Hi, next for our construction sets: a solar powered car that children of eight and up build themselves. We expect to sell 20,000 a year under our own brand. It should look like a dragster, narrow in front and wide at the back, and it only has to run straight. No battery. In full sun, with the panel hot, it should start without a push and cover a metre of smooth floor in 7 seconds. When a shadow falls it should stop and stay put, even on a table tipped by 5 degrees. Children should also be able to make it run backwards.

Built up, it has to stay within 220 x 110 x 80 mm for the display box, and under 160 g. Keep everything but the wheels at least 3 mm off the floor. A child will lean a hand on the motor, so allow for 20 N there. It all goes together and comes apart by hand, without tools, and no step may take more than 25 N. The panel must give 1 V and 0.4 W, because the other models in the set run on it too, so it has to come off and fit them. It connects with our 2.5 mm plugs. Everything else fits our system as well: a 15 mm grid, dovetail grooves 3 mm wide at the face, 4.1 mm inside and 2.7 mm deep, and 4 mm axles.

A contract plastics moulder makes it and packs the sets. Their moulds open in two halves with straight slides, and they can't feed plastic across a slide. They have few hands for assembly, so only the panel and the motor unit can arrive put together. The rest goes in the box loose.

The designer's answer:

**What the sun gives and the floor takes**

One volt means two silicon cells in series, 0.5 V and 400 mA each. At 24 x 49 mm they catch 2 x 24 x 49 mm² x 1 kW/m² = 2.35 W, so 0.4 W asks for 17% efficiency, which is ordinary.

I plan on a 140 g car, or 1.37 N. With dry bearings at a friction of 0.25 on a 2 mm radius, and tyres at 0.01 on 16.25 mm, the wheels need 1.37 x (0.25 x 2 + 0.01 x 16.25) = 0.9 mN m. Starting needs about 1.2 mN m.

The motor is a bought 300-size type, 24.4 mm across and 12.3 mm long, with 5 ohm, 6 mN m/A and 25 mA free current. At 1 V it stalls at 6 x (0.200 - 0.025) = 1.05 mN m. At 80 mA it gives 0.33 mN m at (1 - 0.4)/0.006 = 100 rad/s, or 955 rpm.

**Gearing that also holds the car in the shade**

| Drive | Result |
|---|---|
| Motor straight on the axle | Stalls at 1.05 mN m; starting needs 1.2. Fails. |
| One spur pair, 10 to 100 teeth | To stay 3 mm off the floor the wheel may be 26.5 mm across, so the module is 26.5/102 = 0.26. Too fine for blocks that a child pushes together, and it does not lock. |
| Worm and ten-tooth gear, 10 to 1 | One coarse mesh of module 1.5, and it holds. Chosen. |

The worm's lead is 4.71 mm and its pitch radius 5.25 mm, so the lead angle is 8.1 degrees. At a friction angle of 15 degrees the wheels cannot turn the motor; handbooks give dry acetal on nylon about 6 to 11. The price is efficiency: about 31% running and 22% from rest, both estimates. That leaves 10 x 0.33 x 0.31 = 1.0 mN m running and 10 x 1.05 x 0.22 = 2.3 mN m to start. At 95 rpm a 32.5 mm tyre covers 0.16 m/s.

The axes are 12.75 mm apart. The worm's root is only 6.2 mm and its crest 1 mm, which leaves 0.65 mm between gear tip and worm root, and 0.73 mm of side play in the middle plane. Hand-built blocks need that.

**Where the panel can go**

The frame is 60 x 60 mm, to stay on the grid. Low on the front deck there are only 57 mm from the front tyres back to the motor's cup, and only 58.5 mm between the front rims, so it doesn't fit. It goes above and behind the rear axle instead, on two towers over the rear bearings, rising rearward at 7.5 degrees like a wing. Seven grooves underneath, 7.5 mm apart, let it fit other models.

**A narrow nose and a wide tail**

Two 60 mm girders side by side make a front deck 30 mm wide. The rear is 60 mm wide, with a 30 mm gap into which the motor drops. A straight frame 60 mm wide would need no offset, but would lose the dragster look. On each side one moulded piece makes the step: a ribbed plate under the corner block, a wall 3.7 mm thick, and an arm that takes the girder. Two loose brackets on a side plate would hang on a peg with a 3.1 mm square neck. A hand of 20 N on the motor twists that neck with 272 N mm, or 272/(0.208 x 3.1³) = 44 MPa, while moist PA6 yields at about 25 MPa in shear.

Each tower head is braced to the nose by two 90 mm struts, overlapped and locked by two quarter-turn rivets. The nose wedges slide in their grooves until the struts fit.

**Motor and axles without screws**

The motor sits in a cup with a 30 mm square flange. Rails on the flange slide down blind grooves and stand on their ends, which sets the mesh. A snapped lid keeps the motor in.

Both axles are 4 mm acetal in 4.25 mm bores. A flat keys the wheels and gear, and sleeves set the spacing with 0.5 mm of end play. Slit, beaded ends snap through the hubs.

If the hand presses on the motor's edge, one rear wheel carries up to 11 N, about 15 mm outside its bearing. On the flatted section (5.5 mm³) that is 165/5.5 = 30 MPa, about half of acetal's yield.

**Materials and what moulding asks**

| Pieces | Material | Process |
|---|---|---|
| Girders, blocks, wedges, prisms, plates under load, steps, struts, gear | PA6 | injection moulding |
| Axles, sleeves, worm, spring cams, strut adapters, rivets, motor lid, cable holder | acetal | injection moulding |
| Rims, nose and tail plates, motor holder | ABS | injection moulding |
| Tyres | TPE | injection moulding |
| Panel frame | ASA, for the sun | injection moulding |
| Cell carrier | FR4 | circuit board |
| Sockets | brass C360, nickel-plated | turning |
| Cell seal | flexible clear epoxy | poured |
| Motor, cells, ribbons, plugs | – | bought |

Most pieces occur two to eight times in a car, so 20,000 cars carry the moulds. PA6 lets grooves spring open over pegs that are 0.1 mm wider. Thick blocks are cored to walls of about 1.4 mm. The left and right steps mirror each other and need a mould each. It opens along their grooves, with one slide from below for the plate's pockets, and fills them at the plate's front end, where the halves meet. Many pieces are filled through a peg, where the mould's halves meet; a 0.4 mm recess keeps the gate's stub below the fitting face.

**Leads and reversing**

Two 1.2 mm leads run from the panel's plugs down behind the tail plate, through a holder under the left rear bearing, and forward to a pinching lug under the motor. This keeps them away from worm and gear. Swapping the plugs reverses the car. There is no switch.

**Building and taking apart**

1. The factory solders and seals the panel, presses the worm on the motor and snaps the motor into its holder.
2. The child builds the two halves, slides the geared axle into the left one and pushes the right one over it. Nose and tail plates tie them together.
3. Front axle, sleeves and wheels follow, then the motor from above, the panel from the side and the struts. Last, the leads are pressed into their holder and the plugs go in.

To take the motor out, pull the plugs, free the leads from their holder, and take off struts and panel first.

**Check against the brief**

- Size: met, 199 x 99 x 70.4 mm of 220 x 110 x 80.
- Dragster shape: met, 79 mm over the front hubs and 99 mm over the rear.
- Mass under 160 g: estimated at 140 g, to be weighed.
- Floor clearance of 3 mm: met, 3.75 mm under the steps, or 3.6 mm with the bearings' play taken up.
- Panel of 1 V and 0.4 W: just met as rated (2 x 0.5 V x 0.4 A), but missed hot, as heat takes about 0.4% per degree. At 60 °C it needs cells of 20%; to be measured on a hot panel.
- A metre in 7 s: about 6 s, to be tested, because it rests on estimated friction.
- Start without a push: 2.3 against 1.2 mN m, to be tested.
- Stopping in the shade: running takes 80 of 400 mA, so below a fifth of full sun it stops.
- Holding on 5 degrees: the worm locks while friction stays above 0.14. Below that, the slope's 1.9 mN m less 0.9 of drag leaves the motor only 0.1, under its own friction of 6 x 0.025 = 0.15 mN m. To be tested with worn parts.
- Running straight: to be tested. The front bearings span 30 mm, so their 0.25 mm of play lets the axle turn by 0.25/30 rad, or 0.5 degrees.
- Running backwards: met by swapping the plugs, if the leads keep a few millimetres of slack.
- No battery, and a panel that comes off for other models: met.
- System grooves, axles and plugs: met, with 3/4.1/2.7 mm, 4 mm and 2.5 mm.
- No step over 25 N: wheels about 19 N, struts about 20 N, plugs about 10 N, all estimates. These and the pegs are to be tested. Tyres, motor rails and four-peg plates have no figure yet.
- Moulder's limits: shown for steps and pegs; slides and gates of the other moulds are still to be laid out. Only panel and motor unit arrive assembled.
- 20 N on the motor: not met, and the main risk. With the hand at the cup's front edge, each front half carries 3.6 N. The step's plate bends most under the corner block's front edge, 82.5 mm from the front axle. Its ribbed section (22 mm³) sees 3.6 x 82.5/22 = 13.5 MPa there, or 27 MPa if only the half next to the wall works, and moist PA6 yields at about 40 MPa. The pegs at the step's two ends are the weak spot: the girder's is pulled with 3.6 x 67.5/7.5 = 32 N and the corner block's with 3.6 x 82.5/7.5 = 40 N, out of grooves that can spring open. Off centre, one half can carry twice all this, up to 54 MPa, so the plate's pockets must shrink. Until they are shown to hold, the struts must take a share, and their nose wedges hold only by friction. Before release, the steps and these pegs have to carry the 20 N in a test without the struts. If the pegs slip, they need a lock, which the model doesn't have.

Other trade-offs:

- The locked worm means that the car must not be pushed along by hand. A child will, so whether the tyres skid before the gear breaks must be worked out.
- The worm has no outer bearing, so the motor's bushes take its side load.
- Only 9.75 mm of each motor rail sits in its groove. The hand's 20 N can twist the pair with 270 N mm, for which the grooves need a sum.
- The panel reaches 50 mm behind the rear axle, so a press on its rear edge tips the car. This stays open: to bring it forward, the struts' rear pins must move too.

design.py (build123d, millimetres) builds the pieces and their assembly, and ends with product, the parts list, where each made piece names the folder of its shop programs. Its other words: bodies: what moves as one, the first standing still; joins: how the copies of a body hold; joints: a tree, each at 0 in the pose drawn; couples: gears, screws, belts and cables; rolls: how it runs on the floor; cables: drawn only; order: each copy with the way it comes from, and how far; show: about six seconds of the product at work; along: threaded on before the wire is fixed; in_place: wound, tied or threaded where it sits; carries: the load of its use; yearly: how many are made in a year; spec: the ratings, loads, sizes and flows of such a product; drives: what moves each axis. Part 1 of 2:

FILE: design.py
"""Solar dragster of a construction kit: two cells feed a motor whose worm turns the rear axle."""

from functools import cache
from math import acos, asin, atan2, cos, degrees, hypot, pi, radians, sin, sqrt, tan

from build123d import *


# ---------------------------------------------------------------- the building system
GRID = 15
HALF = GRID / 2
MOUTH = 3
NECK = 0.6  # depth over which it keeps that width
WIDE = 4.1  # its full width; the round kind takes a 4 mm axle
FLARE = 2.1  # depth at which it is widest
GROOVE_DEPTH = 2.7  # the flat kind
GROOVE_END = 2.25  # a blind groove ends so far past the middle of its face
PEG_H = 2.55
GRIP = 0.1  # pegs, tongues and rails are so much wider than their grooves, which spring open
FIT = 0.2  # round pins, bosses, necks and hooks
LEAD_IN = 0.3
WALL = 1.4  # left round the pockets of cored blocks
DRAFT, LEAST_DRAFT = 1, 0.6  # faces that lie on the grid, and grooves, stay square
SLIT = 1  # in tongues and axle ends
GATE_RECESS_W, GATE_RECESS, GATE_RECESS_R = 2, 0.4, 0.3  # keeps a gate's stub under a fitting face

# ---------------------------------------------------------------- girders, blocks and plates
LONG_GIRDER = 4 * GRID
GIRDER_WALL, GIRDER_END = 2, 3.7  # the thick end holds the groove
GIRDER_CORNER, GIRDER_FILLET = 0.8, 0.5  # inside
EYE_D = 4.1  # takes a rivet's shank
GIRDER_EYE = (7, 3)
BEARING_D = 4.25  # the 4 mm axle runs dry in it
BEARING_HUB_D = 6.8
POCKET_DEPTH = 4.5  # beside the grooves
POCKET_R = 0.4
THIN_BLOCK = 7.5
TOWER_ANGLE, TOWER_WEDGE = 7.5, 5  # angle, and thickness in the middle
NOSE_ANGLE, NOSE_WEDGE = 15, 6
PRISM_TIP = 0.5  # land on the edges of the 60 degree wedge
PRISM_CORE_D = 2.2  # leaves a full wall to the base and to both grooves
PLATE_L, PLATE_T = 2 * GRID, 5
COVER_PLATE_L, COVER_PLATE_T, COVER_PLATE_EDGE = 4 * GRID, 2, 0.2
STEP_WALL_L = 12.5  # ends short of the corner block
THICK_LEG, THIN_LEG = 3.7, 1.4
GUSSET, GUSSET_T = 5.7, 1
CORNER_CORE_W, CORNER_CORE_DEPTH = 2.4, 3.2
CAM_SLIT_DEPTH = 1.7
CABLE_HOLDER_L, CABLE_HOLDER_H = 5, 4

# ---------------------------------------------------------------- struts
STRUT_L, STRUT_W, STRUT_T = 6 * GRID, 8, 2.8  # the length lies between the end eyes
STRUT_RECESS_D, STRUT_RECESS = 6, 0.8
STRUT_SLOT_L, STRUT_SLOT_W, STRUT_EYE_R = 5.8, 2.6, 0.3
STRUT_PANEL, STRUT_PANEL_DEPTH = (6.6, 4.4), 0.6
STRUT_SHIFT = 2 * GRID  # of the upper strut against the lower
STRUT_LIFT = 0.6  # over wedge and tower plate: the struts lie straight
PIN_D, PIN_HEAD_W = EYE_D - FIT, 4.8  # the head is oval, so that it passes the eye when its slit closes
PIN_NECK, PIN_LAND, PIN_NOSE, PIN_SLIT = 3.05, 0.15, 0.7, 1.2  # the neck counts up to the head's widest line
PIN_RAMP, PIN_BACK_RAMP = 35, 40  # from the axis: a strut snaps on, and pulls off again by hand
PIN_COLLAR_D, PIN_COLLAR_H = 5.2, 1.2  # carries the strut's eye
RIVET_HEAD_D = 5.9
RIVET_SHANK_D = 4  # slips through the eyes
RIVET_CLAMP = 0.05  # the lugs squeeze the two struts by so much
RIVET_GRIP = 2 * (STRUT_T - STRUT_RECESS) - RIVET_CLAMP
RIVET_LUG_D, RIVET_LUG_W, RIVET_LUG_H = 5.6, 2.4, 1.2
WING_FOOT, WING_TOP, WING_H, WING_T, WING_R, WING_EDGE = 8, 6.4, 6.2, 2.2, 0.8, 0.3

# ---------------------------------------------------------------- wheels and axles
TYRE_D, TYRE_W, TYRE_CROWN, TYRE_EDGE = 32.5, 8.5, 0.3, 0.3
TYRE_STRETCH = 0.6  # its bore is so much under the rim's bed
RIM_D, RIM_BED_D, RIM_W, RIM_LIP = 23, 22, 10.2, 0.5
DISH_D, DISH_DEPTH, RIM_WEB = 20, 8.5, 1.2
HUB_D, HUB_FOOT_D = 6.6, 7.4
HUB_MOUTH_D = 4.6
AXLE_D = 4
AXLE_FLAT = 1.6  # from the axis; it keys wheels and gear
FRONT_FLAT_L = 15  # from each end
AXLE_NECK_D, AXLE_NECK_L = 3.2, 1.2
AXLE_NOSE_L, AXLE_RAMP, AXLE_DOME_R = 1.3, 30, 1  # the bead's domed end
AXLE_BEAD_LAND, AXLE_BACK_RAMP = 0.3, 45  # the ramp lets a wheel pull off again by hand
AXLE_BACK_L = (AXLE_D - AXLE_NECK_D) / 2 / tan(radians(AXLE_BACK_RAMP))
AXLE_BEAD_L = AXLE_NOSE_L + AXLE_BEAD_LAND + AXLE_BACK_L
AXLE_SLIT_L = 7  # the hub's inner end bears on solid axle
AXLE_GATE_AT = 13  # from one end, under a sleeve, where the axle bends least
HUB_SHOULDER = RIM_W / 2 - AXLE_BEAD_L - AXLE_NECK_L  # stops a wheel on its axle, from the wheel's middle
HUB_PLAY = 0.15  # wheels, sleeves and gear slide on by hand
SLEEVE_D = 7.5
SLEEVE_L, LONG_SLEEVE_L = 9, 14
END_PLAY = 0.5  # of each axle
FRONT_TRACK = 2 * (GRID + LONG_SLEEVE_L) + END_PLAY + RIM_W
REAR_TRACK = 2 * (2 * GRID + SLEEVE_L) + END_PLAY + RIM_W

# ---------------------------------------------------------------- worm drive, 10 to 1
MODULE, TEETH, PRESSURE_ANGLE = 1.5, 10, 20
GEAR_W, GEAR_THINNING, GEAR_TIP_RELIEF = 5, 0.1, 0.3
GEAR_HUB_D, GEAR_HUB_L = 6.4, 2 * (GRID - SLEEVE_L) - END_PLAY
GEAR_RIM_D, GEAR_WEB = 9, 2.4
LEAD = pi * MODULE  # one start, right-handed
WORM_D, WORM_ROOT_D, WORM_CREST = 12.5, 6.2, 1  # the slim, deep thread takes up the play of axle, gear and bushes
WORM_L, WORM_THREAD_FROM = 33, 13.5
WORM_HUB_D, WORM_HUB_L = 11.5, 15.5
WORM_BOSS_D, WORM_CORE_D = 4.8, 3.4
WORM_GAP = 2.5  # from the motor's face
SHAFT_PRESS = 0.01  # centres the worm; the shaft's knurl bites in and holds it

MOTOR_D, MOTOR_L, CAN_WALL = 24.4, 12.3, 0.5
MOTOR_OHMS = 5  # a winding that suits the 400 mA module
MOTOR_BOSS_D, MOTOR_BOSS_H = 6, 1.2
MOTOR_HOLES, MOTOR_HOLE_D = 17, 2
SHAFT_D, SHAFT_L = 2, 14
KNURL_D, KNURL_L, KNURL_W, KNURL_TEETH = 2.2, 3, 0.3, 12
BUSH_D, BUSH_L, BUSH_PLAY, THRUST_PLAY = 4, 1.7, 0.03, 0.1
MAGNET_BORE, MAGNET_L, MAGNET_Z = 19.4, 6.5, -4.5
STACK_D, STACK_L, STACK_HUB_D = 18.8, 3.5, 5
POLES, POLE_W, POLE_SHOE, POLE_GAP = 3, 4, 1.4, 2
COIL_FROM, COIL_TO, COIL_T = 3, 7.2, 1.4
COMMUTATOR_D, COMMUTATOR_L, COMMUTATOR_GAP = 3.3, 3, 0.3
RISER = (4.5, 0.8, 0.4)  # joins a segment to its coil
END_CAP_T = 1.5
BRUSH_W, BRUSH_T, BRUSH_Z, BRUSH_TIP = 1.6, 0.2, -9.4, 2
BRUSH_PRELOAD = 0.05  # the commutator bends each leaf aside by so much
BRUSH_X = (COMMUTATOR_D + BRUSH_T) / 2 - BRUSH_PRELOAD
TERMINAL_Y, TERMINAL_W, TERMINAL_L = -8, 2, 2.2
BRUSH_POST = (6, 3.4, 2.4)

# ---------------------------------------------------------------- motor holder
FLANGE, FLANGE_T = 2 * GRID, 5
WINDOW_CORNER, WINDOW_LEG = 14, 5.4
CUP_D, CUP_L, CUP_CONE, CUP_TIP_D = 29.8, 16, 3, 4
CUP_EDGE_R, CUP_TIP_R = 0.5, 12
CUP_BORE = 26.4  # at its mouth
CUP_RIBS, CUP_RIB_W, CUP_RIB_L, CUP_STOP = 6, 1.4, 15, 1.5  # they grip the can, and it stops on them
LEAD_SLOT, LEAD_SLOT_Z = (5.2, 1.6), -13.8
LUG_W, LUG_H, LUG_T, LUG_SLOT, LUG_SLOT_L = 8, 6.4, 2.4, 1, 2.6  # pinches the leads
LID, LID_T, LID_R = 27.6, 1.4, 1
HOOK_L = FLANGE_T + FIT  # to the barb
HOOK_W, HOOK_T, HOOK_BARB, HOOK_NOSE, HOOK_WINDOW = 3.4, 1, 0.4, 1.6, 1.2
LID_PIN_H = 1.2

# ---------------------------------------------------------------- solar module
FRAME, FRAME_T, FRAME_RIM = 4 * GRID, 7.5, 1.7
FRAME_FLOOR, FRAME_FLOOR_T = 5.2, 1.8
FRAME_GROOVE_COUNT = 7
CARRIER, CARRIER_T, CARRIER_R = 56, 1, 1
CELL_L, CELL_W, CELL_T, CELL_GAP = 24, 49, 0.5, 2
FINGERS, FINGER_PITCH, FINGER_W, FINGER_T = 24, 2, 0.5, 0.05
RIBBON_W, RIBBON_T, RIBBON_LAP, RIBBON_Y = 1.5, 0.1, 1, 23
BACK_RIBBON_L, BACK_RIBBON_Y = 24, 20.5
RESIN, RESIN_T, RESIN_R, RESIN_EDGE = 54.6, 1.3, 2.5, 1
SOCKET_X, SOCKET_PITCH = -5, 10  # the plugs hang over the tail plate's outside
SOCKET_D, SOCKET_L, SOCKET_BORE, SOCKET_DEPTH = 4, 10.5, 2.5, 8.5  # for the system's 2.5 mm plug; blind, so that no solder gets in
SOCKET_DRILL_D, SOCKET_DRILL_DEPTH, SOCKET_DRILL_POINT = 2.4, 9, 140
SOCKET_FLANGE_D, SOCKET_FLANGE_T, SOCKET_PAD_D, SOCKET_BOSS_D = 5.5, 0.8, 6, 7.4
SPIGOT_D, SPIGOT_L, SPIGOT_EDGE, SPIGOT_HOLE_D = 1.5, 0.7, 0.15, 1.6  # locates a socket in the board
SOCKET_PLAY = 0.4  # in the frame, filled with glue
PLUG_PIN_D, PLUG_PIN_L, PLUG_SLIT, PLUG_SLIT_L = 2.4, 8, 0.4, 7  # the pin itself clears the bore
PLUG_SPREAD, PLUG_CROWN_AT, PLUG_CROWN, PLUG_RAMP, PLUG_BACK_RAMP = 2.6, 7, 0.3, 25, 3  # only its sprung prongs bear
PLUG_D, PLUG_L, PLUG_EDGE, PLUG_TERMINAL_D, PLUG_TERMINAL_L = 6, 10, 1, 3.6, 7
WIRE_D, WIRE_PITCH, WIRE_BEND = 1.2, 1.4, 4.8  # twin lead of 0.14 mm2
WIRE_Y, WIRE_DROP_X = -8, 131.5  # behind the tail plate, which screens it from the gear

# ---------------------------------------------------------------- layout; x runs rearward from the long girders' front end
SIDES = (-1, 1)  # left, right
AXLE_Z = TYRE_D / 2
DECK_LOW, DECK_HIGH = AXLE_Z - HALF, AXLE_Z + HALF
INNER_Y, OUTER_Y = HALF, GRID + HALF
FRONT_X = -HALF
STEP_X = LONG_GIRDER + GRID
CORNER_X = STEP_X + HALF
REAR_X = CORNER_X + 2 * GRID
MOTOR_X = CORNER_X + FLANGE_T / 2
MOTOR_Z = AXLE_Z - GROOVE_END + FLANGE / 2  # the rails stand on the ends of their grooves
GEAR_TURN = 10  # the gear's top tooth leans so far forward
WORM_CREST_AT = REAR_X - MOTOR_X - WORM_GAP - radians(GEAR_TURN) * MODULE * TEETH / 2  # along the worm's top

ON_FLOOR = (Align.CENTER, Align.CENTER, Align.MIN)
HANGING = (Align.CENTER, Align.CENTER, Align.MAX)
X, Y, Z = Vector(1, 0, 0), Vector(0, 1, 0), Vector(0, 0, 1)


def seat(origin, up, along):
    """A place with its z along up and its x along a groove or tongue."""
    return Location(Plane(origin, x_dir=along, z_dir=up))


def wedge_top(angle, thickness):
    """The upper face of a wedge, seen from the plane that halves its angle."""
    return Pos(0, 0, thickness) * Rot(0, -angle / 2, 0)


def dovetail(play, top):
    """The system's section, wider than a groove's by play, and rounded from its widest line to its top."""
    neck, head, radius = (MOUTH + play) / 2, (WIDE + play) / 2, top - FLARE
    with BuildSketch() as section:
        with BuildLine():
            flanks = Polyline((-head, FLARE), (-neck, NECK), (-neck, 0), (neck, 0), (neck, NECK), (head, FLARE))
            crown = Line((head - radius, top), (radius - head, top))
            RadiusArc(flanks @ 1, crown @ 0, -radius)
            RadiusArc(crown @ 1, flanks @ 0, -radius)
        make_face()
    return section.sketch


@cache
def groove(start=-GRID, end=GRID, square=False):
    """The room of a flat groove that runs along x and sinks toward +z; its floor has round corners, or square ones."""
    with BuildPart() as room:
        with BuildSketch(Plane.YZ.offset(start)):
            add(dovetail(0, GROOVE_DEPTH))
            if square:
                with Locations((0, FLARE)):
                    Rectangle(WIDE, GROOVE_DEPTH - FLARE, align=(Align.CENTER, Align.MIN))
        extrude(amount=end - start)
    return room.part


@cache
def round_groove():
    """The room of a round groove, with the flanks of the flat one."""
    with BuildPart() as room:
        with BuildSketch(Plane.YZ):
            with BuildLine():
                flanks = Polyline((-WIDE / 2, FLARE), (-MOUTH / 2, NECK), (-MOUTH / 2, 0), (MOUTH / 2, 0), (MOUTH / 2, NECK), (WIDE / 2, FLARE))
                ThreePointArc(flanks @ 1, (0, FLARE + WIDE / 2), flanks @ 0)
            make_face()
        extrude(amount=GRID, both=True)
    return room.part


@cache
def tongue(length):
    """A dovetail bar along x that stands on z = 0, with a lead-in at both ends."""
    with BuildPart() as bar:
        with BuildSketch(Plane.YZ):
            add(dovetail(GRIP, PEG_H))
        extrude(amount=length / 2, both=True)
        with BuildSketch() as plan:
            Rectangle(length, WIDE + GRIP)
            chamfer(plan.vertices(), LEAD_IN)
        extrude(amount=PEG_H, mode=Mode.INTERSECT)
    return bar.part


@cache
def peg():
    """The square peg, which enters a groove either way."""
    with BuildPart() as head:
        add(tongue(WIDE + GRIP))
        add(tongue(WIDE + GRIP), rotation=(0, 0, 90), mode=Mode.INTERSECT)
    return head.part


@cache
def gate_recess(length=HALF):
    """The room of a shallow channel along x, in a face at z = 0."""
    with BuildPart() as room:
        with BuildSketch(Plane.YZ):
            RectangleRounded(GATE_RECESS_W, 2 * GATE_RECESS, GATE_RECESS_R)
        extrude(amount=length / 2, both=True)
    return room.part


@cache
def gated_peg(turn=0):
    """A peg through which its piece is filled; the recess runs the way that the mould opens."""
    with BuildPart() as head:
        add(peg())
        with Locations(Pos(0, 0, PEG_H) * Rot(0, 0, turn)):
            add(gate_recess(), mode=Mode.SUBTRACT)
    return head.part


def barb(width, shank, land, nose, ramp, back_ramp):
    """The oval head of a split pin, wide along x from z = 0 up, with a ramp toward its tip and another down into its shank."""
    with BuildPart() as head:
        with BuildSketch():
            SlotOverall(width, shank)
        extrude(amount=land)
        back, *_, front = head.faces().sort_by(Axis.Z)
        extrude(front, amount=nose, taper=ramp)
        extrude(back, amount=(width - shank) / 2 / tan(radians(back_ramp)), taper=back_ramp)
    return head.part


def comb(height):
    """Hangs from y = 0, with two slots that open downward and pinch the leads."""
    with BuildSketch() as section:
        with Locations((0, -height)):
            Rectangle(LUG_W, height, align=(Align.CENTER, Align.MIN))
            with GridLocations(2 * BRUSH_X, 0, 2, 1):
                SlotOverall(2 * LUG_SLOT_L, LUG_SLOT, rotation=90, mode=Mode.SUBTRACT)
        chamfer(section.vertices().group_by(Axis.Y)[0], LEAD_IN)
    return section.sketch


def keyed(diameter, flat, play):
    """The seat for a shaft with a flat toward +y."""
    with BuildSketch() as section:
        Circle((diameter + play) / 2)
        with Locations((0, flat + play / 2)):
            Rectangle(diameter, diameter, align=(Align.CENTER, Align.MIN), mode=Mode.SUBTRACT)
    return section.sketch


def girder_eyes(length):
    """The row of keyhole eyes along one wall."""
    with BuildSketch() as eyes:
        with Locations((length / 2, 0)), GridLocations(GRID, 0, round(length / GRID), 1):
            Rectangle(*GIRDER_EYE)
            Circle(EYE_D / 2)
    return eyes.sketch


def girder(length):
    """An angle with closed ends: a peg at x = 0, a blind groove in the far end, a row of eyes in each wall."""
    with BuildPart() as inside:
        with BuildSketch(Plane.XZ.offset(-HALF)):
            with Locations((GIRDER_WALL, GIRDER_WALL - HALF)):
                RectangleRounded(length - GIRDER_WALL - GIRDER_END, GRID, GIRDER_CORNER, align=Align.MIN)
        extrude(amount=GRID - GIRDER_WALL, taper=LEAST_DRAFT)
        fillet(inside.edges().group_by(Axis.Y)[0], GIRDER_FILLET)
    with BuildPart() as part:
        Box(length, GRID, GRID, align=(Align.MIN, Align.CENTER, Align.CENTER))
        add(inside.part, mode=Mode.SUBTRACT)
        for wall in (Plane.XY.offset(-HALF), Plane(-Y * HALF, x_dir=X, z_dir=Y)):
            with BuildSketch(wall):
                add(girder_eyes(length))
            extrude(amount=HALF, mode=Mode.SUBTRACT)
        with Locations(seat((length, 0, 0), -X, Y)):
            add(groove(-GROOVE_END), mode=Mode.SUBTRACT)
        with Locations(seat((0, 0, 0), -X, Y)):
            add(gated_peg())
    return part.part


def make_long_girder():
    return girder(LONG_GIRDER)


def make_short_girder():
    return girder(GRID)


def make_bearing_block():
    """A cube with the axle's bore along y, a peg toward -x, and grooves above, below and opposite the peg."""
    with BuildPart() as block:
        Box(GRID, GRID, GRID)
        with BuildSketch(Plane.XZ, mode=Mode.PRIVATE) as pockets:
            Rectangle(GRID - 2 * WALL, GRID - 2 * WALL)
            Rectangle(GRID, WALL, mode=Mode.SUBTRACT)
            Rectangle(WALL, GRID, mode=Mode.SUBTRACT)
            Circle(BEARING_HUB_D / 2, mode=Mode.SUBTRACT)
            with Locations((HALF, 0)):
                Rectangle(GRID, WIDE + WALL, mode=Mode.SUBTRACT)
            fillet(pockets.vertices(), POCKET_R)
        for side in SIDES:
            with BuildSketch(Plane.XZ.offset(side * HALF)):
                add(pockets.sketch_local)
            extrude(amount=-side * POCKET_DEPTH, mode=Mode.SUBTRACT)
            with BuildSketch(Plane.XZ.offset(side * HALF)):  # deeper behind the peg
                add(pockets.sketch_local)
                Rectangle(GRID, GRID - 2 * GROOVE_DEPTH - WALL, align=(Align.MAX, Align.CENTER), mode=Mode.INTERSECT)
            extrude(amount=-side * (HALF - WALL / 2), mode=Mode.SUBTRACT)
        Cylinder(BEARING_D / 2, GRID, rotation=(90, 0, 0), mode=Mode.SUBTRACT)
        chamfer(block.edges(Select.LAST).filter_by(GeomType.CIRCLE), LEAD_IN)
        with Locations(seat(Z * HALF, -Z, X), seat(-Z * HALF, Z, X), seat(X * HALF, -X, Y)):
            add(groove(), mode=Mode.SUBTRACT)
        with Locations(seat(-X * HALF, -X, Y)):
            add(gated_peg())
    return block.part


def make_thin_block():
    """Four grooves along y: flat ones in the wide faces, round ones in the narrow."""
    with BuildPart() as block:
        with BuildSketch(Plane.XZ):
            Rectangle(GRID, THIN_BLOCK)
            with GridLocations(GRID - 2 * FLARE, 0, 2, 1):
                Circle(WIDE / 2, mode=Mode.SUBTRACT)
            with GridLocations(GRID - FLARE, 0, 2, 1):
                Rectangle(FLARE, MOUTH, mode=Mode.SUBTRACT)
        extrude(amount=HALF, both=True)
        with Locations(*(seat(side * Z * THIN_BLOCK / 2, -side * Z, Y) for side in SIDES)):
            add(groove(), mode=Mode.SUBTRACT)
        with Locations(seat(Y * HALF, Y, Z)):
            add(gate_recess(), mode=Mode.SUBTRACT)
    return block.part


def wedge_pockets(angle, thickness):
    """What cores a wedge from below, on both sides of its middle."""
    width = HALF - WIDE / 2 - 2 * WALL
    with BuildPart() as pockets:
        for side in SIDES:
            x = side * (HALF - WALL - width / 2)
            with BuildSketch(Plane.XY.offset(thickness + x * tan(radians(angle / 2)) - WALL)):
                with Locations((x, 0)):
                    RectangleRounded(width, GRID - 2 * WALL, POCKET_R)
            extrude(amount=-2 * GRID, taper=-DRAFT)
    return pockets.part


def wedge(angle, thickness):
    """A wedge that thickens toward +x, with square ends."""
    run, rise = HALF * cos(radians(angle / 2)), HALF * sin(radians(angle / 2))
    with BuildPart() as part:
        with BuildSketch(Plane.XZ):
            Polygon((-run, rise), (run, -rise), (run, thickness + rise), (-run, thickness - rise), align=None)
        extrude(amount=HALF, both=True)
        add(wedge_pockets(angle, thickness), mode=Mode.SUBTRACT)
    return part.part


def make_tower_wedge():
    with BuildPart() as part:
        add(wedge(TOWER_ANGLE, TOWER_WEDGE))
        with Locations(Rot(0, TOWER_ANGLE / 2, 0) * seat((0, 0, 0), Z, Y)):
            add(groove(), mode=Mode.SUBTRACT)
        with Locations(wedge_top(TOWER_ANGLE, TOWER_WEDGE)):
            add(peg())
    return part.part


def make_nose_wedge():
    with BuildPart() as part:
        add(wedge(NOSE_ANGLE, NOSE_WEDGE))
        with Locations(wedge_top(NOSE_ANGLE, NOSE_WEDGE) * seat((0, 0, 0), -Z, Y)):
            add(round_groove(), mode=Mode.SUBTRACT)
        with Locations(Rot(0, NOSE_ANGLE / 2, 0) * seat((0, 0, 0), -Z, Y)):
            add(peg())
    return part.part


def prism_face(side):
    """The middle of a sloping face of the 60 degree wedge, z outward."""
    return Pos(side * HALF / 2, 0, HALF * sin(radians(60))) * Rot(0, side * 60, 0)


def make_prism():
    """The 60 degree wedge under the nose plate: a peg below, and a groove in each slope."""
    with BuildPart() as prism:
        with BuildSketch(Plane.XZ) as section:
            Polygon((-HALF, 0), (HALF, 0), (0, GRID * sin(radians(60))), align=None)
            chamfer(section.vertices(), PRISM_TIP)
            with Locations((0, WALL + PRISM_CORE_D / 2)):
                Circle(PRISM_CORE_D / 2, mode=Mode.SUBTRACT)
        extrude(amount=HALF, both=True)
        with Locations(*(prism_face(side) * seat((0, 0, 0), -Z, Y) for side in SIDES)):
            add(groove(), mode=Mode.SUBTRACT)
        with Locations(seat((0, 0, 0), -Z, Y)):
            add(gated_peg())
    return prism.part


def make_tower_plate():
    """A groove along the top, a peg under the rear half."""
    pocket_w = HALF - WIDE / 2 - 2 * WALL
    with BuildPart() as plate:
        Box(PLATE_L, GRID, PLATE_T, align=ON_FLOOR)
        with BuildSketch():
            with GridLocations(GRID - WALL / 2, GRID - 2 * WALL - pocket_w, 2, 2):
                RectangleRounded(GRID - 1.5 * WALL, pocket_w, POCKET_R)
        extrude(amount=PLATE_T - WALL, taper=DRAFT, mode=Mode.SUBTRACT)
        with Locations(seat(Z * PLATE_T, -Z, X)):
            add(groove(), mode=Mode.SUBTRACT)
        with Locations(seat(X * HALF, -Z, Y)):
            add(gated_peg())
    return plate.part


def make_left_step():
    """From the wide rear to the narrow front: a ribbed plate, a wall on its inner edge, and an arm toward +y; plate and arm have a blind groove each."""
    inside, arm = HALF - THICK_LEG, THICK_LEG - GRID
    lean = GRID * tan(radians(LEAST_DRAFT))
    with BuildPart() as step:
        Box(PLATE_L, GRID, PLATE_T, align=ON_FLOOR)
        beside, pocket_w = WIDE / 2 + WALL, HALF - 1.5 * WALL
        with BuildSketch(Plane.XY.offset(PLATE_T - WALL)):  # two long pockets, two short ones, and one behind the groove's blind end
            with Locations((WALL - GRID, 0)), GridLocations(0, HALF - WALL / 2, 1, 2):
                RectangleRounded(GRID - WALL + HALF - beside, pocket_w, POCKET_R, align=(Align.MIN, Align.CENTER))
            with Locations((GRID - WALL, 0)), GridLocations(0, HALF - WALL / 2, 1, 2):
                RectangleRounded(HALF - WALL - beside, pocket_w, POCKET_R, align=(Align.MAX, Align.CENTER))
            with Locations((HALF, WALL - HALF)):
                RectangleRounded(WIDE, HALF - GROOVE_END - 2 * WALL, POCKET_R, align=(Align.CENTER, Align.MIN))
        extrude(amount=WALL - PLATE_T, taper=-DRAFT, mode=Mode.SUBTRACT)
        with Locations((-GRID, inside, PLATE_T)):
            Box(STEP_WALL_L, THICK_LEG, GRID, align=(Align.MIN, Align.MIN, Align.MIN))
        with BuildSketch(Plane.XY.offset(PLATE_T)):
            Polygon((-GRID, HALF), (arm + lean, HALF), (arm, HALF + GRID), (-GRID, HALF + GRID), align=None)
        extrude(amount=GRID)
        with BuildSketch(Plane.XY.offset(PLATE_T + HALF)):  # gusset between wall and arm
            Polygon((arm, HALF), (arm + GUSSET, HALF), (arm, HALF + GUSSET), align=None)
        extrude(amount=GUSSET_T / 2, both=True)
        with BuildSketch(Plane.YZ.offset(-HALF)):  # gusset between plate and wall
            Polygon((inside, PLATE_T), (inside, PLATE_T + GUSSET), (inside - GUSSET, PLATE_T), align=None)
        extrude(amount=GUSSET_T / 2, both=True)
        with Locations(seat((HALF, 0, PLATE_T), -Z, Y), seat((-GRID, GRID, PLATE_T + HALF), X, Y)):
            add(groove(-GROOVE_END), mode=Mode.SUBTRACT)
    return step.part


def make_right_step():
    """The left step's mirror image."""
    with BuildPart() as step:
        mirror(make_left_step(), about=Plane.XZ)
    return step.part


def make_corner_block():
    """A thin floor with a peg, and two walls with a blind groove each."""
    inside = HALF - THICK_LEG
    with BuildPart() as block:
        Box(GRID, GRID, GRID, align=ON_FLOOR)
        lean = tan(radians(LEAST_DRAFT))  # the floor falls away from the corner
        with BuildSketch(Plane((inside, inside, THIN_LEG), x_dir=(1, 0, lean), z_dir=(-lean, -lean, 1))):
            Rectangle(GRID, GRID, align=Align.MAX)
        extrude(amount=GRID, dir=Z, mode=Mode.SUBTRACT)
        with BuildSketch(Plane.XY.offset(THIN_LEG)):  # cores the corner
            with Locations((inside, inside)):
                SlotOverall(2 * CORNER_CORE_DEPTH, CORNER_CORE_W, rotation=45)
        extrude(amount=GRID - THIN_LEG - WALL, mode=Mode.SUBTRACT)
        with Locations(seat((0, HALF, HALF), -Y, Z), seat((HALF, 0, HALF), -X, Z)):
            add(groove(-GROOVE_END), mode=Mode.SUBTRACT)
        with Locations(seat((0, 0, 0), -Z, X)):
            add(gated_peg(-45))
    return block.part


def make_spring_cam():
    """Joins two grooves: a slit tongue above, a peg below."""
    with BuildPart() as cam:
        add(tongue(GRID))
        with Locations((0, 0, PEG_H)):
            Box(GRID, SLIT, CAM_SLIT_DEPTH, align=HANGING, mode=Mode.SUBTRACT)
        with Locations(seat((0, 0, 0), -Z, X)):
            add(gated_peg())
    return cam.part


def make_cable_holder():
    """Hangs by its peg in a groove, and keeps the two leads, which run along x, away from the drive."""
    with BuildPart() as holder:
        with BuildSketch(Plane.YZ):
            add(comb(CABLE_HOLDER_H))
        extrude(amount=CABLE_HOLDER_L / 2, both=True)
        add(gated_peg())
    return holder.part


def make_cover_plate():
    """The black plate of nose and tail, on four pegs."""
    with BuildPart() as plate:
        Box(GRID, COVER_PLATE_L, COVER_PLATE_T, align=ON_FLOOR)
        chamfer(plate.edges().group_by(Axis.Z)[-1], COVER_PLATE_EDGE)
        with Locations(Rot(180, 0, 0)), GridLocations(0, GRID, 1, round(COVER_PLATE_L / GRID)):
            add(peg())
    return plate.part


def make_strut():
    """Seven keyhole eyes in round recesses, with a sunk panel between each two."""
    pitches = round(STRUT_L / GRID)
    with BuildPart() as eye:  # with both recesses, and a blend from each into the bore
        with BuildSketch(Plane.XZ):
            Rectangle(STRUT_RECESS_D / 2, STRUT_T, align=(Align.MIN, Align.CENTER))
            with Locations((EYE_D / 2, 0)):
                RectangleRounded(STRUT_W, STRUT_T - 2 * STRUT_RECESS, STRUT_EYE_R, align=(Align.MIN, Align.CENTER), mode=Mode.SUBTRACT)
        revolve(axis=Axis.Z)
        with BuildSketch():
            Circle(STRUT_SLOT_L / 2)
            Rectangle(STRUT_W, STRUT_SLOT_W, mode=Mode.INTERSECT)
        extrude(amount=STRUT_T / 2, both=True)
    with BuildPart() as strut:
        with BuildSketch():
            SlotCenterToCenter(STRUT_L, STRUT_W)
        extrude(amount=STRUT_T / 2, both=True)
        with GridLocations(GRID, 0, pitches + 1, 1):
            add(eye.part, mode=Mode.SUBTRACT)
        for side in SIDES:
            with BuildSketch(Plane.XY.offset(side * STRUT_T / 2)):
                with GridLocations(GRID, 0, pitches, 1):
                    Rectangle(*STRUT_PANEL)
            extrude(amount=-side * STRUT_PANEL_DEPTH, mode=Mode.SUBTRACT)
    return strut.part


def make_strut_adapter():
    """A foot that fills a groove, and a split pin that snaps into a strut's eye and out again."""
    with BuildPart() as adapter:
        Cylinder(PIN_COLLAR_D / 2, PIN_COLLAR_H, align=ON_FLOOR)
        Cylinder(PIN_D / 2, PIN_NECK, align=ON_FLOOR)
        with Locations(Pos(0, 0, PIN_NECK) * Rot(0, 0, 90)):
            add(barb(PIN_HEAD_W, PIN_D, PIN_LAND, PIN_NOSE, PIN_RAMP, PIN_BACK_RAMP))
        with Locations(seat((0, 0, 0), -Z, X)):
            add(tongue(GRID))
        with Locations(seat(X * HALF, X, Z)):
            add(gate_recess(), mode=Mode.SUBTRACT)
        with BuildSketch():  # the slit runs on through the foot, which gives the prongs their spring
            SlotOverall(STRUT_W, PIN_SLIT)
        extrude(amount=HALF, both=True, mode=Mode.SUBTRACT)
    return adapter.part


def make_rivet():
    """It drops through both eyes; a quarter turn of the wing draws its lugs under them and clamps the struts."""
    with BuildPart() as lugs:  # their chamfers ramp under the lower strut
        with BuildSketch(Plane.YZ) as section:
            Rectangle(RIVET_LUG_W, RIVET_LUG_H)
            chamfer(section.vertices(), LEAD_IN)
        extrude(amount=RIVET_LUG_D, both=True)
        Cylinder(RIVET_LUG_D / 2, RIVET_LUG_H, mode=Mode.INTERSECT)
    with BuildPart() as rivet:
        with BuildSketch(Plane.XZ) as wing:
            Polygon((-WING_FOOT / 2, 0), (WING_FOOT / 2, 0), (WING_TOP / 2, WING_H), (-WING_TOP / 2, WING_H), align=None)
            fillet(wing.vertices().group_by(Axis.Y)[-1], WING_R)
        extrude(amount=WING_T / 2, both=True)
        fillet([edge for edge in rivet.edges().filter_by(Plane.XZ) if edge.center().Z > LEAD_IN], WING_EDGE)
        Cylinder(RIVET_HEAD_D / 2, STRUT_RECESS, align=HANGING)
        Cylinder(RIVET_SHANK_D / 2, STRUT_RECESS + RIVET_GRIP + RIVET_LUG_H, align=HANGING)
        chamfer(rivet.edges().group_by(Axis.Z)[0], LEAD_IN)
        with Locations((0, 0, -STRUT_RECESS - RIVET_GRIP - RIVET_LUG_H / 2)):
            add(lugs.part)
    return rivet.part


def make_tyre():
    bore, shoulder, wall = (RIM_BED_D - TYRE_STRETCH) / 2, TYRE_D / 2 - TYRE_CROWN, TYRE_W / 2
    with BuildPart() as tyre:
        with BuildSketch(Plane.XZ) as section:
            with BuildLine():
                walls = Polyline((shoulder, wall), (bore, wall), (bore, -wall), (shoulder, -wall))
                ThreePointArc(walls @ 1, (TYRE_D / 2, 0), walls @ 0)
            make_face()
            fillet(section.vertices(), TYRE_EDGE)
        revolve(axis=Axis.Z)
    return tyre.part


def hub_mouth():
    """The room of a hub's outer end: a round mouth, and two ramps down to a lens-shaped neck, which the bead passes when its slit closes."""
    face, bore, flare = RIM_W / 2, (AXLE_D + HUB_PLAY) / 2, HUB_D / 2
    ledge = face - AXLE_BEAD_L
    with BuildPart() as funnel:
        with BuildSketch(Plane.XZ):
            top = ledge + (flare - bore) / tan(radians(AXLE_BACK_RAMP))
            Polygon((0, HUB_SHOULDER), (bore, HUB_SHOULDER), (bore, ledge), (flare, top), (flare, face), (0, face), align=None)
        revolve(axis=Axis.Z)
    with BuildPart() as room:
        with Locations((0, 0, face)):
            Cylinder(HUB_MOUTH_D / 2, face - HUB_SHOULDER, align=HANGING)
        for side in SIDES:
            with Locations((side * (bore - (AXLE_NECK_D + FIT) / 2), 0, 0)):
                add(funnel.part, mode=Mode.INTERSECT)
    return room.part


def make_rim():
    """A deep dish toward +z, a bed between two lips, and a hub that the axle's bead snaps through both ways."""
    face, bed, lip, floor = RIM_W / 2, TYRE_W / 2, TYRE_W / 2 + RIM_LIP, RIM_W / 2 - DISH_DEPTH
    dish, back = DISH_D / 2, floor - RIM_WEB
    with BuildPart() as rim:
        with BuildSketch(Plane.XZ):
            Polygon((0, -face), (HUB_FOOT_D / 2, -face), (HUB_FOOT_D / 2, back), (dish - LEAD_IN, back), (dish, -face), (RIM_D / 2, -lip),
                    (RIM_D / 2, -bed), (RIM_BED_D / 2, -bed), (RIM_BED_D / 2, bed), (RIM_D / 2, bed), (RIM_D / 2, lip), (dish, face),
                    (dish - DISH_DEPTH * tan(radians(DRAFT)), floor), (HUB_FOOT_D / 2, floor), (HUB_D / 2, face), (0, face), align=None)
        revolve(axis=Axis.Z)
        with BuildSketch(Plane.XY.offset(HUB_SHOULDER)):
            add(keyed(AXLE_D, AXLE_FLAT, HUB_PLAY))
        extrude(amount=-RIM_W, mode=Mode.SUBTRACT)
        entry = (AXLE_D + HUB_PLAY) / 2 + LEAD_IN
        with Locations((0, 0, -face)):
            Cone(entry, AXLE_FLAT, entry - AXLE_FLAT, align=ON_FLOOR, mode=Mode.SUBTRACT)
        add(hub_mouth(), mode=Mode.SUBTRACT)
    return rim.part


def axle_gate(track):
    """The middle of the gate's recess, on an axle's side."""
    return Vector(AXLE_D / 2, 0, (track + RIM_W) / 2 - AXLE_GATE_AT)


def axle(track, flat_length):
    """Along z; each end has a flat, a neck, a domed bead with a ramp on both sides, and a slit with a round root."""
    end, shaft, neck = (track + RIM_W) / 2, AXLE_D / 2, AXLE_NECK_D / 2
    bead, shoulder = end - AXLE_BEAD_L, track / 2 + HUB_SHOULDER
    with BuildPart() as part:
        with BuildSketch(Plane.XZ) as section:
            Polygon((0, 0), (shaft, 0), (shaft, shoulder), (neck, shoulder), (neck, bead), (shaft, bead + AXLE_BACK_L), (shaft, end - AXLE_NOSE_L),
                    (shaft - AXLE_NOSE_L * tan(radians(AXLE_RAMP)), end), (0, end), align=None)
            fillet(section.vertices().group_by(Axis.Y)[-1].sort_by(Axis.X)[-1], AXLE_DOME_R)
        revolve(axis=Axis.Z)
        with Locations((0, AXLE_FLAT, end)):
            Box(AXLE_D, AXLE_D, flat_length, align=(Align.CENTER, Align.MIN, Align.MAX), mode=Mode.SUBTRACT)
        with BuildSketch(Plane.XZ):
            with Locations((0, end)):
                SlotOverall(2 * AXLE_SLIT_L, SLIT, rotation=90)
        extrude(amount=AXLE_D, both=True, mode=Mode.SUBTRACT)
        mirror(about=Plane.XY)
        with Locations(seat(axle_gate(track), X, Y)):
            add(gate_recess(), mode=Mode.SUBTRACT)
    return part.part


def make_front_axle():
    """Round where it runs and bends most."""
    return axle(FRONT_TRACK, FRONT_FLAT_L)


def make_rear_axle():
    """Its flat runs from end to end, so that the gear slides to the middle."""
    return axle(REAR_TRACK, REAR_TRACK)


def spacer(length):
    """Fills an axle from a bearing block to a wheel or the gear; it has draft from its middle to both ends."""
    bore, outer, end = (AXLE_D + HUB_PLAY) / 2, SLEEVE_D / 2, length / 2
    lean = end * tan(radians(LEAST_DRAFT))
    with BuildPart() as part:
        with BuildSketch(Plane.XZ) as section:
            Polygon((bore, 0), (bore + lean, -end), (outer - lean, -end), (outer, 0), (outer - lean, end), (bore + lean, end), align=None)
            chamfer([corner for corner in section.vertices() if abs(corner.Y) > LEAD_IN], LEAD_IN)
        revolve(axis=Axis.Z)
    return part.part


def make_sleeve():
    return spacer(SLEEVE_L)


def make_long_sleeve():
    return spacer(LONG_SLEEVE_L)


def make_gear():
    """Ten involute teeth, one of them along +x."""
    pitch = MODULE * TEETH / 2
    base, tip, root = pitch * cos(radians(PRESSURE_ANGLE)), pitch + MODULE, pitch - 1.25 * MODULE

    def involute(radius):
        return tan(acos(base / radius)) - acos(base / radius)

    def flank(radius, side):
        relief = GEAR_TIP_RELIEF * (max(radius - pitch, 0) / MODULE) ** 2
        angle = (LEAD / 2 - GEAR_THINNING - relief) / (2 * pitch) + involute(pitch) - involute(max(radius, base))
        return radius * cos(angle), side * radius * sin(angle)

    radii = [base + (tip - base) * k / 4 for k in range(5)]
    with BuildPart() as gear:
        with BuildSketch(mode=Mode.PRIVATE) as tooth:
            with BuildLine():
                Polyline(flank(base, -1), flank(root - MODULE, -1), flank(root - MODULE, 1), flank(base, 1))
                for side in SIDES:
                    Spline(*(flank(radius, side) for radius in radii))
                ThreePointArc(flank(tip, -1), (tip, 0), flank(tip, 1))
            make_face()
        with BuildSketch():
            Circle(root)
            with PolarLocations(0, TEETH):
                add(tooth.sketch)
        extrude(amount=GEAR_W / 2, both=True)
        for side in SIDES:
            with BuildSketch(Plane.XY.offset(side * GEAR_WEB / 2)):
                Circle(GEAR_RIM_D / 2)
            extrude(amount=side * GEAR_W, mode=Mode.SUBTRACT)
        Cylinder(GEAR_HUB_D / 2, GEAR_HUB_L)
        with BuildSketch():
            add(keyed(AXLE_D, AXLE_FLAT, HUB_PLAY))
        extrude(amount=GEAR_HUB_L, both=True, mode=Mode.SUBTRACT)
        for end in (gear.faces().sort_by(Axis.Z)[0], gear.faces().sort_by(Axis.Z)[-1]):
            chamfer(end.inner_wires()[0].edges(), LEAD_IN)
        with Locations(seat((0, GEAR_HUB_D / 2, GEAR_HUB_L / 2), Z, Y)):
            add(gate_recess(AXLE_D), mode=Mode.SUBTRACT)
    return gear.part


def make_worm():
    """Along z from the motor's side: a hollow hub with a boss for the shaft, then the thread."""
    outer, root, slope = WORM_D / 2, WORM_ROOT_D / 2, tan(radians(PRESSURE_ANGLE))
    gap = (LEAD - WORM_CREST) / 2
    first = WORM_THREAD_FROM - 2 * LEAD + (WORM_CREST_AT + LEAD / 2 - WORM_THREAD_FROM) % LEAD  # where the groove starts, on top
    with BuildPart() as turn:
        with BuildLine() as path:
            Helix(LEAD, LEAD, outer)
        with BuildSketch(Plane.XZ):
            Polygon((root, (outer - root) * slope - gap), (outer + LEAD_IN, -gap - LEAD_IN * slope), (outer + LEAD_IN, gap + LEAD_IN * slope),
                    (root, gap - (outer - root) * slope), align=None)
        sweep(path=path.line, is_frenet=True)
    with BuildPart() as worm:
        with Locations((0, 0, WORM_THREAD_FROM)):
            Cylinder(outer, WORM_L - WORM_THREAD_FROM, align=ON_FLOOR)
        for k in range(round((WORM_L - first) / LEAD) + 1):
            with Locations(Pos(0, 0, first + k * LEAD) * Rot(0, 0, 90)):
                add(turn.part, mode=Mode.SUBTRACT)
        Cylinder(WORM_HUB_D / 2, WORM_HUB_L, align=ON_FLOOR)
        Cylinder((SHAFT_D - SHAFT_PRESS) / 2, SHAFT_L - WORM_GAP, align=ON_FLOOR, mode=Mode.SUBTRACT)
        chamfer(worm.faces().sort_by(Axis.Z)[0].inner_wires()[0].edges(), LEAD_IN)
        hollow, room, lean = WORM_HUB_D / 2 - WALL, WORM_HUB_L - WALL, tan(radians(DRAFT))
        with BuildSketch(Plane.XZ):
            Polygon((WORM_BOSS_D / 2, 0), (hollow, 0), (hollow - room * lean, room), (WORM_BOSS_D / 2 + room * lean, room), align=None)
            Polygon((0, room), (WORM_CORE_D / 2 - (WORM_L - room) * lean, room), (WORM_CORE_D / 2, WORM_L), (0, WORM_L), align=None)
        revolve(axis=Axis.Z, mode=Mode.SUBTRACT)
    return worm.part


WINDOW_REACH = (2 * WINDOW_CORNER - WINDOW_LEG) / sqrt(2)  # from the motor's axis to a window's long side
HOOK_ROOT = WINDOW_REACH + FIT / 2 + HOOK_L * tan(radians(DRAFT))
HOOK_ANGLES = (45, 225)


def cup_room():
    """The inside of the motor's cup."""
    inner, tip = CUP_BORE / 2 - CUP_L * tan(radians(DRAFT)), WALL - CUP_L - CUP_CONE
    with BuildPart() as room:
        with BuildSketch(Plane.XZ):
            Polygon((0, 0), (0, tip), (CUP_TIP_D / 2, tip), (inner, tip + CUP_CONE - LEAD_IN), (CUP_BORE / 2, -LEAD_IN), (CUP_BORE / 2 + LEAD_IN, 0), align=None)
        revolve(axis=Axis.Z)
    return room.part


def make_motor_holder():
    """A cup along -z behind a square flange, whose two rails run along y."""
    outer = CUP_D / 2 - (CUP_L - FLANGE_T) * tan(radians(DRAFT))
    with BuildPart() as holder:
        with BuildSketch():
            Rectangle(FLANGE, FLANGE)
            with PolarLocations(0, 4):
                Polygon((WINDOW_CORNER, WINDOW_CORNER), (WINDOW_CORNER - WINDOW_LEG, WINDOW_CORNER), (WINDOW_CORNER, WINDOW_CORNER - WINDOW_LEG),
                        align=None, mode=Mode.SUBTRACT)
        extrude(amount=-FLANGE_T)
        with BuildSketch(Plane.XZ) as cup:
            Polygon((0, -FLANGE_T), (0, -CUP_L - CUP_CONE), (CUP_TIP_D / 2, -CUP_L - CUP_CONE), (outer, -CUP_L), (CUP_D / 2, -FLANGE_T), align=None)
            fillet(cup.vertices().group_by(Axis.Y)[1], CUP_EDGE_R)
            fillet(cup.vertices().group_by(Axis.Y)[0].sort_by(Axis.X)[-1], CUP_TIP_R)
        revolve(axis=Axis.Z)
        add(cup_room(), mode=Mode.SUBTRACT)
        grip, wall = (MOTOR_D - GRIP) / 2, (CUP_BORE + WALL) / 2
        with BuildSketch(Plane.XY.offset(-CUP_L)):
            with PolarLocations(wall, CUP_RIBS):
                Rectangle(wall - grip + CUP_STOP, CUP_RIB_W, align=(Align.MAX, Align.CENTER))
        extrude(amount=CUP_RIB_L, taper=LEAST_DRAFT)
        with BuildSketch(Plane.XZ):  # the can's seat in the ribs, with its lead-in
            Polygon((0, 0), (0, -MOTOR_L), (grip, -MOTOR_L), (grip, CUP_RIB_L - CUP_L - LEAD_IN), (grip + LEAD_IN, CUP_RIB_L - CUP_L), (grip + LEAD_IN, 0), align=None)
        revolve(axis=Axis.Z, mode=Mode.SUBTRACT)
        with BuildSketch(Plane.XZ):  # the leads leave downward
            with Locations((0, LEAD_SLOT_Z)):
                SlotOverall(*LEAD_SLOT)
        extrude(amount=CUP_D, mode=Mode.SUBTRACT)
        with BuildSketch(Plane.XY.offset(-FLANGE_T / 2)):  # takes a pull on the leads off the solder tags
            with Locations((0, -FLANGE / 2)):
                add(comb(LUG_H))
        extrude(amount=LUG_T / 2, both=True)
        with Locations(*(seat((side * FLANGE / 2, 0, -FLANGE_T / 2), side * X, Y) for side in SIDES)):
            add(tongue(FLANGE))
    return holder.part


def make_motor_lid():
    """Shuts the motor in: two hooks pass the flange's windows, two pins keep the can from turning."""
    inside, root, barb = WINDOW_REACH + FIT / 2, HOOK_ROOT, WINDOW_REACH - HOOK_BARB
    with BuildPart() as lid:
        with BuildSketch():
            RectangleRounded(LID, LID, LID_R)
            Circle((MOTOR_BOSS_D + FIT) / 2, mode=Mode.SUBTRACT)
            with PolarLocations(root - HOOK_WINDOW / 2, 2, HOOK_ANGLES[0]):  # frees the barbs in the mould
                Rectangle(HOOK_WINDOW, HOOK_W, mode=Mode.SUBTRACT)
        extrude(amount=LID_T)
        for angle in HOOK_ANGLES:
            with BuildSketch(Plane.XZ.rotated((0, 0, angle))):
                Polygon((root, 0), (inside, -HOOK_L), (barb, -HOOK_L), (barb, -HOOK_L - LEAD_IN), (inside + LEAD_IN, -HOOK_L - HOOK_NOSE),
                        (inside + HOOK_T, -HOOK_L - HOOK_NOSE), (root + HOOK_T, 0), align=None)
            extrude(amount=HOOK_W / 2, both=True)
        with GridLocations(MOTOR_HOLES, 0, 2, 1):
            Cone((MOTOR_HOLE_D - FIT - LEAD_IN) / 2, (MOTOR_HOLE_D - FIT) / 2, LID_PIN_H, align=HANGING)
    return lid.part


def make_motor_can():
    with BuildPart() as can:
        Cylinder(MOTOR_D / 2, MOTOR_L, align=HANGING)
        fillet(can.edges().group_by(Axis.Z)[-1], CAN_WALL)
        with Locations((0, 0, -CAN_WALL)):
            Cylinder(MOTOR_D / 2 - CAN_WALL, MOTOR_L, align=HANGING, mode=Mode.SUBTRACT)
        Cylinder(MOTOR_BOSS_D / 2, MOTOR_BOSS_H, align=ON_FLOOR)
        Hole(BUSH_D / 2)
        with GridLocations(MOTOR_HOLES, 0, 2, 1):
            Hole(MOTOR_HOLE_D / 2)
    return can.part


def make_motor_magnet():
    with BuildPart() as magnet:
        Cylinder(MOTOR_D / 2 - CAN_WALL, MAGNET_L)
        Hole(MAGNET_BORE / 2)
    return magnet.part


def make_motor_bush():
    with BuildPart() as bush:
        Cylinder(BUSH_D / 2, BUSH_L, align=ON_FLOOR)
        Hole((SHAFT_D + BUSH_PLAY) / 2)
    return bush.part


def make_motor_brush():
    """A leaf that lies on the commutator and ends in the solder tag behind the cap."""
    low, high = TERMINAL_Y - TERMINAL_W / 2, TERMINAL_Y + TERMINAL_W / 2
    with BuildPart() as brush:
        with BuildSketch(Plane.YZ):
            Polygon((low, -MOTOR_L - TERMINAL_L), (high, -MOTOR_L - TERMINAL_L), (high, BRUSH_Z - BRUSH_W / 2), (BRUSH_TIP, BRUSH_Z - BRUSH_W / 2),
                    (BRUSH_TIP, BRUSH_Z + BRUSH_W / 2), (low, BRUSH_Z + BRUSH_W / 2), align=None)
        extrude(amount=BRUSH_T / 2, both=True)
    return brush.part


def make_motor_end_cap():
    with BuildPart() as cap:
        with Locations((0, 0, -MOTOR_L)):
            Cylinder(MOTOR_D / 2 - CAN_WALL, END_CAP_T, align=ON_FLOOR)
            Cylinder(MOTOR_BOSS_D / 2, MOTOR_BOSS_H, align=HANGING)
        with Locations((0, 0, END_CAP_T - MOTOR_L)):
            Cylinder(BUSH_D / 2, BUSH_L, align=HANGING, mode=Mode.SUBTRACT)
        with Locations((0, TERMINAL_Y, END_CAP_T - MOTOR_L)):
            Box(*BRUSH_POST, align=ON_FLOOR)
        with GridLocations(2 * BRUSH_X, 0, 2, 1):
            add(make_motor_brush(), mode=Mode.SUBTRACT)
    return cap.part


def make_motor_armature():
    """The shaft with its stack of three poles."""
    tail = END_CAP_T - MOTOR_L - BUSH_L
    with BuildPart() as armature:
        with Locations((0, 0, tail)):
            Cylinder(SHAFT_D / 2, SHAFT_L - tail, align=ON_FLOOR)
        chamfer(armature.edges().filter_by(GeomType.CIRCLE), LEAD_IN)
        with BuildSketch(Plane.XY.offset(SHAFT_L - SHAFT_D)):  # straight knurl
            with PolarLocations(KNURL_D / 2, KNURL_TEETH):
                Polygon((0, 0), (-KNURL_W / 2, KNURL_W / 2), (-KNURL_W / 2, -KNURL_W / 2), align=None)
        extrude(amount=-KNURL_L)
        with BuildSketch(Plane.XY.offset(MAGNET_Z)):
            Circle(STACK_D / 2)
            Circle(STACK_D / 2 - POLE_SHOE, mode=Mode.SUBTRACT)
            with PolarLocations(STACK_D / 2, POLES, 180 / POLES):
                Rectangle(4 * POLE_SHOE, POLE_GAP, mode=Mode.SUBTRACT)
            with PolarLocations(0, POLES):
                Rectangle((STACK_D - POLE_SHOE) / 2, POLE_W, align=(Align.MIN, Align.CENTER))
            Circle(STACK_HUB_D / 2)
        extrude(amount=STACK_L / 2, both=True)
        with Locations((0, 0, MAGNET_Z)):  # thrust collar
            Cylinder(COMMUTATOR_D / 2, -MAGNET_Z - CAN_WALL - THRUST_PLAY, align=ON_FLOOR)
    return armature.part


def make_motor_coil():
    with BuildPart() as coil:
        with BuildSketch(Plane.YZ.offset(COIL_FROM)):
            RectangleRounded(POLE_W + 2 * COIL_T, STACK_L + 2 * COIL_T, COIL_T)
            Rectangle(POLE_W, STACK_L, mode=Mode.SUBTRACT)
        extrude(amount=COIL_TO - COIL_FROM)
    return coil.part


def make_motor_commutator():
    with BuildPart() as commutator:
        Cylinder(COMMUTATOR_D / 2, COMMUTATOR_L, align=HANGING)
        with PolarLocations(0, POLES):
            Box(*RISER, align=(Align.MIN, Align.CENTER, Align.MAX))
        Hole(SHAFT_D / 2)
        with PolarLocations(COMMUTATOR_D / 2, POLES, 180 / POLES):
            Box(2 * COMMUTATOR_GAP, COMMUTATOR_GAP, COMMUTATOR_L, align=HANGING, mode=Mode.SUBTRACT)
    return commutator.part


FRAME_GROOVES = [place * Rot(0, 0, 90) for place in GridLocations(HALF, 0, FRAME_GROOVE_COUNT, 1)]

def make_module_frame():
    """A tray for the cells, on two bands of seven grooves; the bay between them holds the sockets."""
    inside, band = FRAME - 2 * FRAME_RIM, FRAME / 2 - GRID
    ceiling = FRAME_FLOOR - FRAME_FLOOR_T
    pocket_w = HALF - WIDE / 2 - WALL - FRAME_RIM
    with BuildPart() as frame:
        with BuildSketch():
            Rectangle(FRAME, FRAME)
        extrude(amount=FRAME_T, taper=LEAST_DRAFT)
        with BuildSketch(Plane.XY.offset(FRAME_T)):
            Rectangle(inside, inside)
        extrude(amount=FRAME_FLOOR - FRAME_T, taper=DRAFT, mode=Mode.SUBTRACT)
        with BuildSketch():
            Rectangle(inside, 2 * band)
            with GridLocations(inside - pocket_w, 0, 2, 1):
                Rectangle(pocket_w, inside)
        extrude(amount=ceiling, taper=DRAFT, mode=Mode.SUBTRACT)
        with Locations(*FRAME_GROOVES):
            add(groove(-FRAME, FRAME, square=True), mode=Mode.SUBTRACT)
        with Locations((SOCKET_X, 0, FRAME_FLOOR)), GridLocations(0, SOCKET_PITCH, 1, 2):
            Cone(SOCKET_BOSS_D / 2, SOCKET_BOSS_D / 2 + FRAME_FLOOR * tan(radians(DRAFT)), FRAME_FLOOR, align=HANGING)
            CounterBoreHole((SOCKET_D + SOCKET_PLAY) / 2, (SOCKET_PAD_D + FIT) / 2, SOCKET_FLANGE_T + FIT, SOCKET_L)
    return frame.part


def make_carrier():
    """The circuit board that puts the cells in series and leads them to the sockets."""
    with BuildPart() as board:
        with BuildSketch():
            RectangleRounded(CARRIER, CARRIER, CARRIER_R)
        extrude(amount=CARRIER_T)
        with Locations((SOCKET_X, 0, CARRIER_T)), GridLocations(0, SOCKET_PITCH, 1, 2):  # unplated
            Hole(SPIGOT_HOLE_D / 2)
    return board.part


@cache
def make_cell():
    with BuildPart() as cell:
        Box(CELL_L, CELL_W, CELL_T, align=ON_FLOOR)
    return cell.part


@cache
def make_cell_grid():
    """The cell's top contact: silver fingers and the bar that gathers them."""
    with BuildPart() as fingers:
        with BuildSketch(Plane.XY.offset(CELL_T)):
            with GridLocations(0, FINGER_PITCH, 1, FINGERS):
                Rectangle(CELL_L, FINGER_W)
            with Locations((CELL_L / 2, 0)):
                Rectangle(FINGER_W, CELL_W, align=(Align.MAX, Align.CENTER))
        extrude(amount=FINGER_T)
    return fingers.part


@cache
def make_ribbon():
    """Steps from a cell's top, whose edge is at x = 0, down to the next pad."""
    top, drop = RIBBON_T + CELL_T + FINGER_T, (CELL_GAP - RIBBON_LAP) / 2
    with BuildPart() as ribbon:
        with BuildSketch(Plane.XZ):
            Polygon((-RIBBON_LAP, top), (drop, top), (drop, 0), (drop + RIBBON_LAP, 0), (drop + RIBBON_LAP, RIBBON_T), (drop + RIBBON_T, RIBBON_T),
                    (drop + RIBBON_T, top + RIBBON_T), (-RIBBON_LAP, top + RIBBON_T), align=None)
        extrude(amount=RIBBON_W / 2, both=True)
    return ribbon.part


@cache
def make_back_ribbon():
    """Runs from a pad at x = 0 under a cell, and is soldered to it at one spot in the middle, so that cell and board can move apart with heat."""
    with BuildPart() as ribbon:
        with Locations((-RIBBON_LAP / 2, 0, 0)):
            Box(BACK_RIBBON_L, RIBBON_W, RIBBON_T, align=(Align.MIN, Align.CENTER, Align.MIN))
    return ribbon.part


FIELDS = [Pos(side * (CELL_L + CELL_GAP) / 2, 0, 0) for side in SIDES]
CELLS = [field * Pos(0, 0, RIBBON_T) for field in FIELDS]
RIBBONS = [field * Pos(CELL_L / 2, side * RIBBON_Y, 0) for field in FIELDS for side in SIDES]
BACK_RIBBONS = [field * Pos(-(CELL_L + CELL_GAP) / 2, side * BACK_RIBBON_Y, 0) for field in FIELDS for side in SIDES]


def make_resin():
    """The soft, clear cushion that beds and seals the cells."""
    with BuildPart() as resin:
        with BuildSketch():
            RectangleRounded(RESIN, RESIN, RESIN_R)
        extrude(amount=RESIN_T)
        fillet(resin.edges().group_by(Axis.Z)[-1], RESIN_EDGE)
        with Locations(*CELLS):
            add(make_cell(), mode=Mode.SUBTRACT)
            add(make_cell_grid(), mode=Mode.SUBTRACT)
        with Locations(*RIBBONS):
            add(make_ribbon(), mode=Mode.SUBTRACT)
        with Locations(*BACK_RIBBONS):
            add(make_back_ribbon(), mode=Mode.SUBTRACT)
    return resin.part


def make_socket():
    """The mouth lies at z = 0; at the closed end a spigot enters the board, and the flange is soldered under it."""
    bore, body, flange, under = SOCKET_BORE / 2, SOCKET_D / 2, SOCKET_FLANGE_D / 2, SOCKET_FLANGE_T - SOCKET_L
    spigot, end, drill = SPIGOT_D / 2, -SOCKET_L - SPIGOT_L, SOCKET_DRILL_D / 2
    with BuildPart() as socket:
        with BuildSketch(Plane.XZ):
            Polygon((0, end), (spigot - SPIGOT_EDGE, end), (spigot, end + SPIGOT_EDGE), (spigot, -SOCKET_L), (flange, -SOCKET_L), (flange, under),
                    (body, under), (body, -LEAD_IN), (body - LEAD_IN / 2, 0), (0, 0), align=None)
            Polygon((0, 0), (0, -SOCKET_DRILL_DEPTH - drill / tan(radians(SOCKET_DRILL_POINT / 2))), (drill, -SOCKET_DRILL_DEPTH), (drill, -SOCKET_DEPTH),
                    (bore, -SOCKET_DEPTH), (bore, -LEAD_IN), (bore + LEAD_IN, 0), align=None, mode=Mode.SUBTRACT)
        revolve(axis=Axis.Z)
    return socket.part


def make_plug_pin():
    """Two prongs, spread near their tips, on a stem that is slimmer than the socket."""
    with BuildPart() as pin:
        Cylinder(PLUG_PIN_D / 2, PLUG_CROWN_AT, align=HANGING)
        with Locations(seat(-Z * PLUG_CROWN_AT, -Z, X)):
            add(barb(PLUG_SPREAD, PLUG_PIN_D, PLUG_CROWN, PLUG_PIN_L - PLUG_CROWN_AT - PLUG_CROWN, PLUG_RAMP, PLUG_BACK_RAMP))
        with Locations((0, 0, -PLUG_PIN_L)):
            Box(PLUG_SLIT, PLUG_D, PLUG_SLIT_L, align=ON_FLOOR, mode=Mode.SUBTRACT)
        Cylinder(PLUG_TERMINAL_D / 2, PLUG_TERMINAL_L, align=ON_FLOOR)
    return pin.part


def make_plug_grip():
    with BuildPart() as grip:
        Cylinder(PLUG_D / 2, PLUG_L, align=ON_FLOOR)
        fillet(grip.edges().group_by(Axis.Z)[-1], PLUG_EDGE)
        Cylinder(PLUG_TERMINAL_D / 2, PLUG_TERMINAL_L, align=ON_FLOOR, mode=Mode.SUBTRACT)
        Hole((WIRE_D + FIT) / 2)
    return grip.part


# ---------------------------------------------------------------- places
TOWER_WEDGES = [Pos(REAR_X, side * OUTER_Y, DECK_HIGH + GRID) * Rot(0, -TOWER_ANGLE / 2, 0) for side in SIDES]
TOWERS = [place * wedge_top(TOWER_ANGLE, TOWER_WEDGE) for place in TOWER_WEDGES]
TOWER_TOPS = [tower * Pos(0, 0, THIN_BLOCK + PLATE_T) for tower in TOWERS]
MODULE_PLACE = TOWER_TOPS[0] * Pos(FRAME / 2 - HALF, OUTER_Y, 0)
CELL_BED = MODULE_PLACE * Pos(0, 0, FRAME_FLOOR + CARRIER_T)
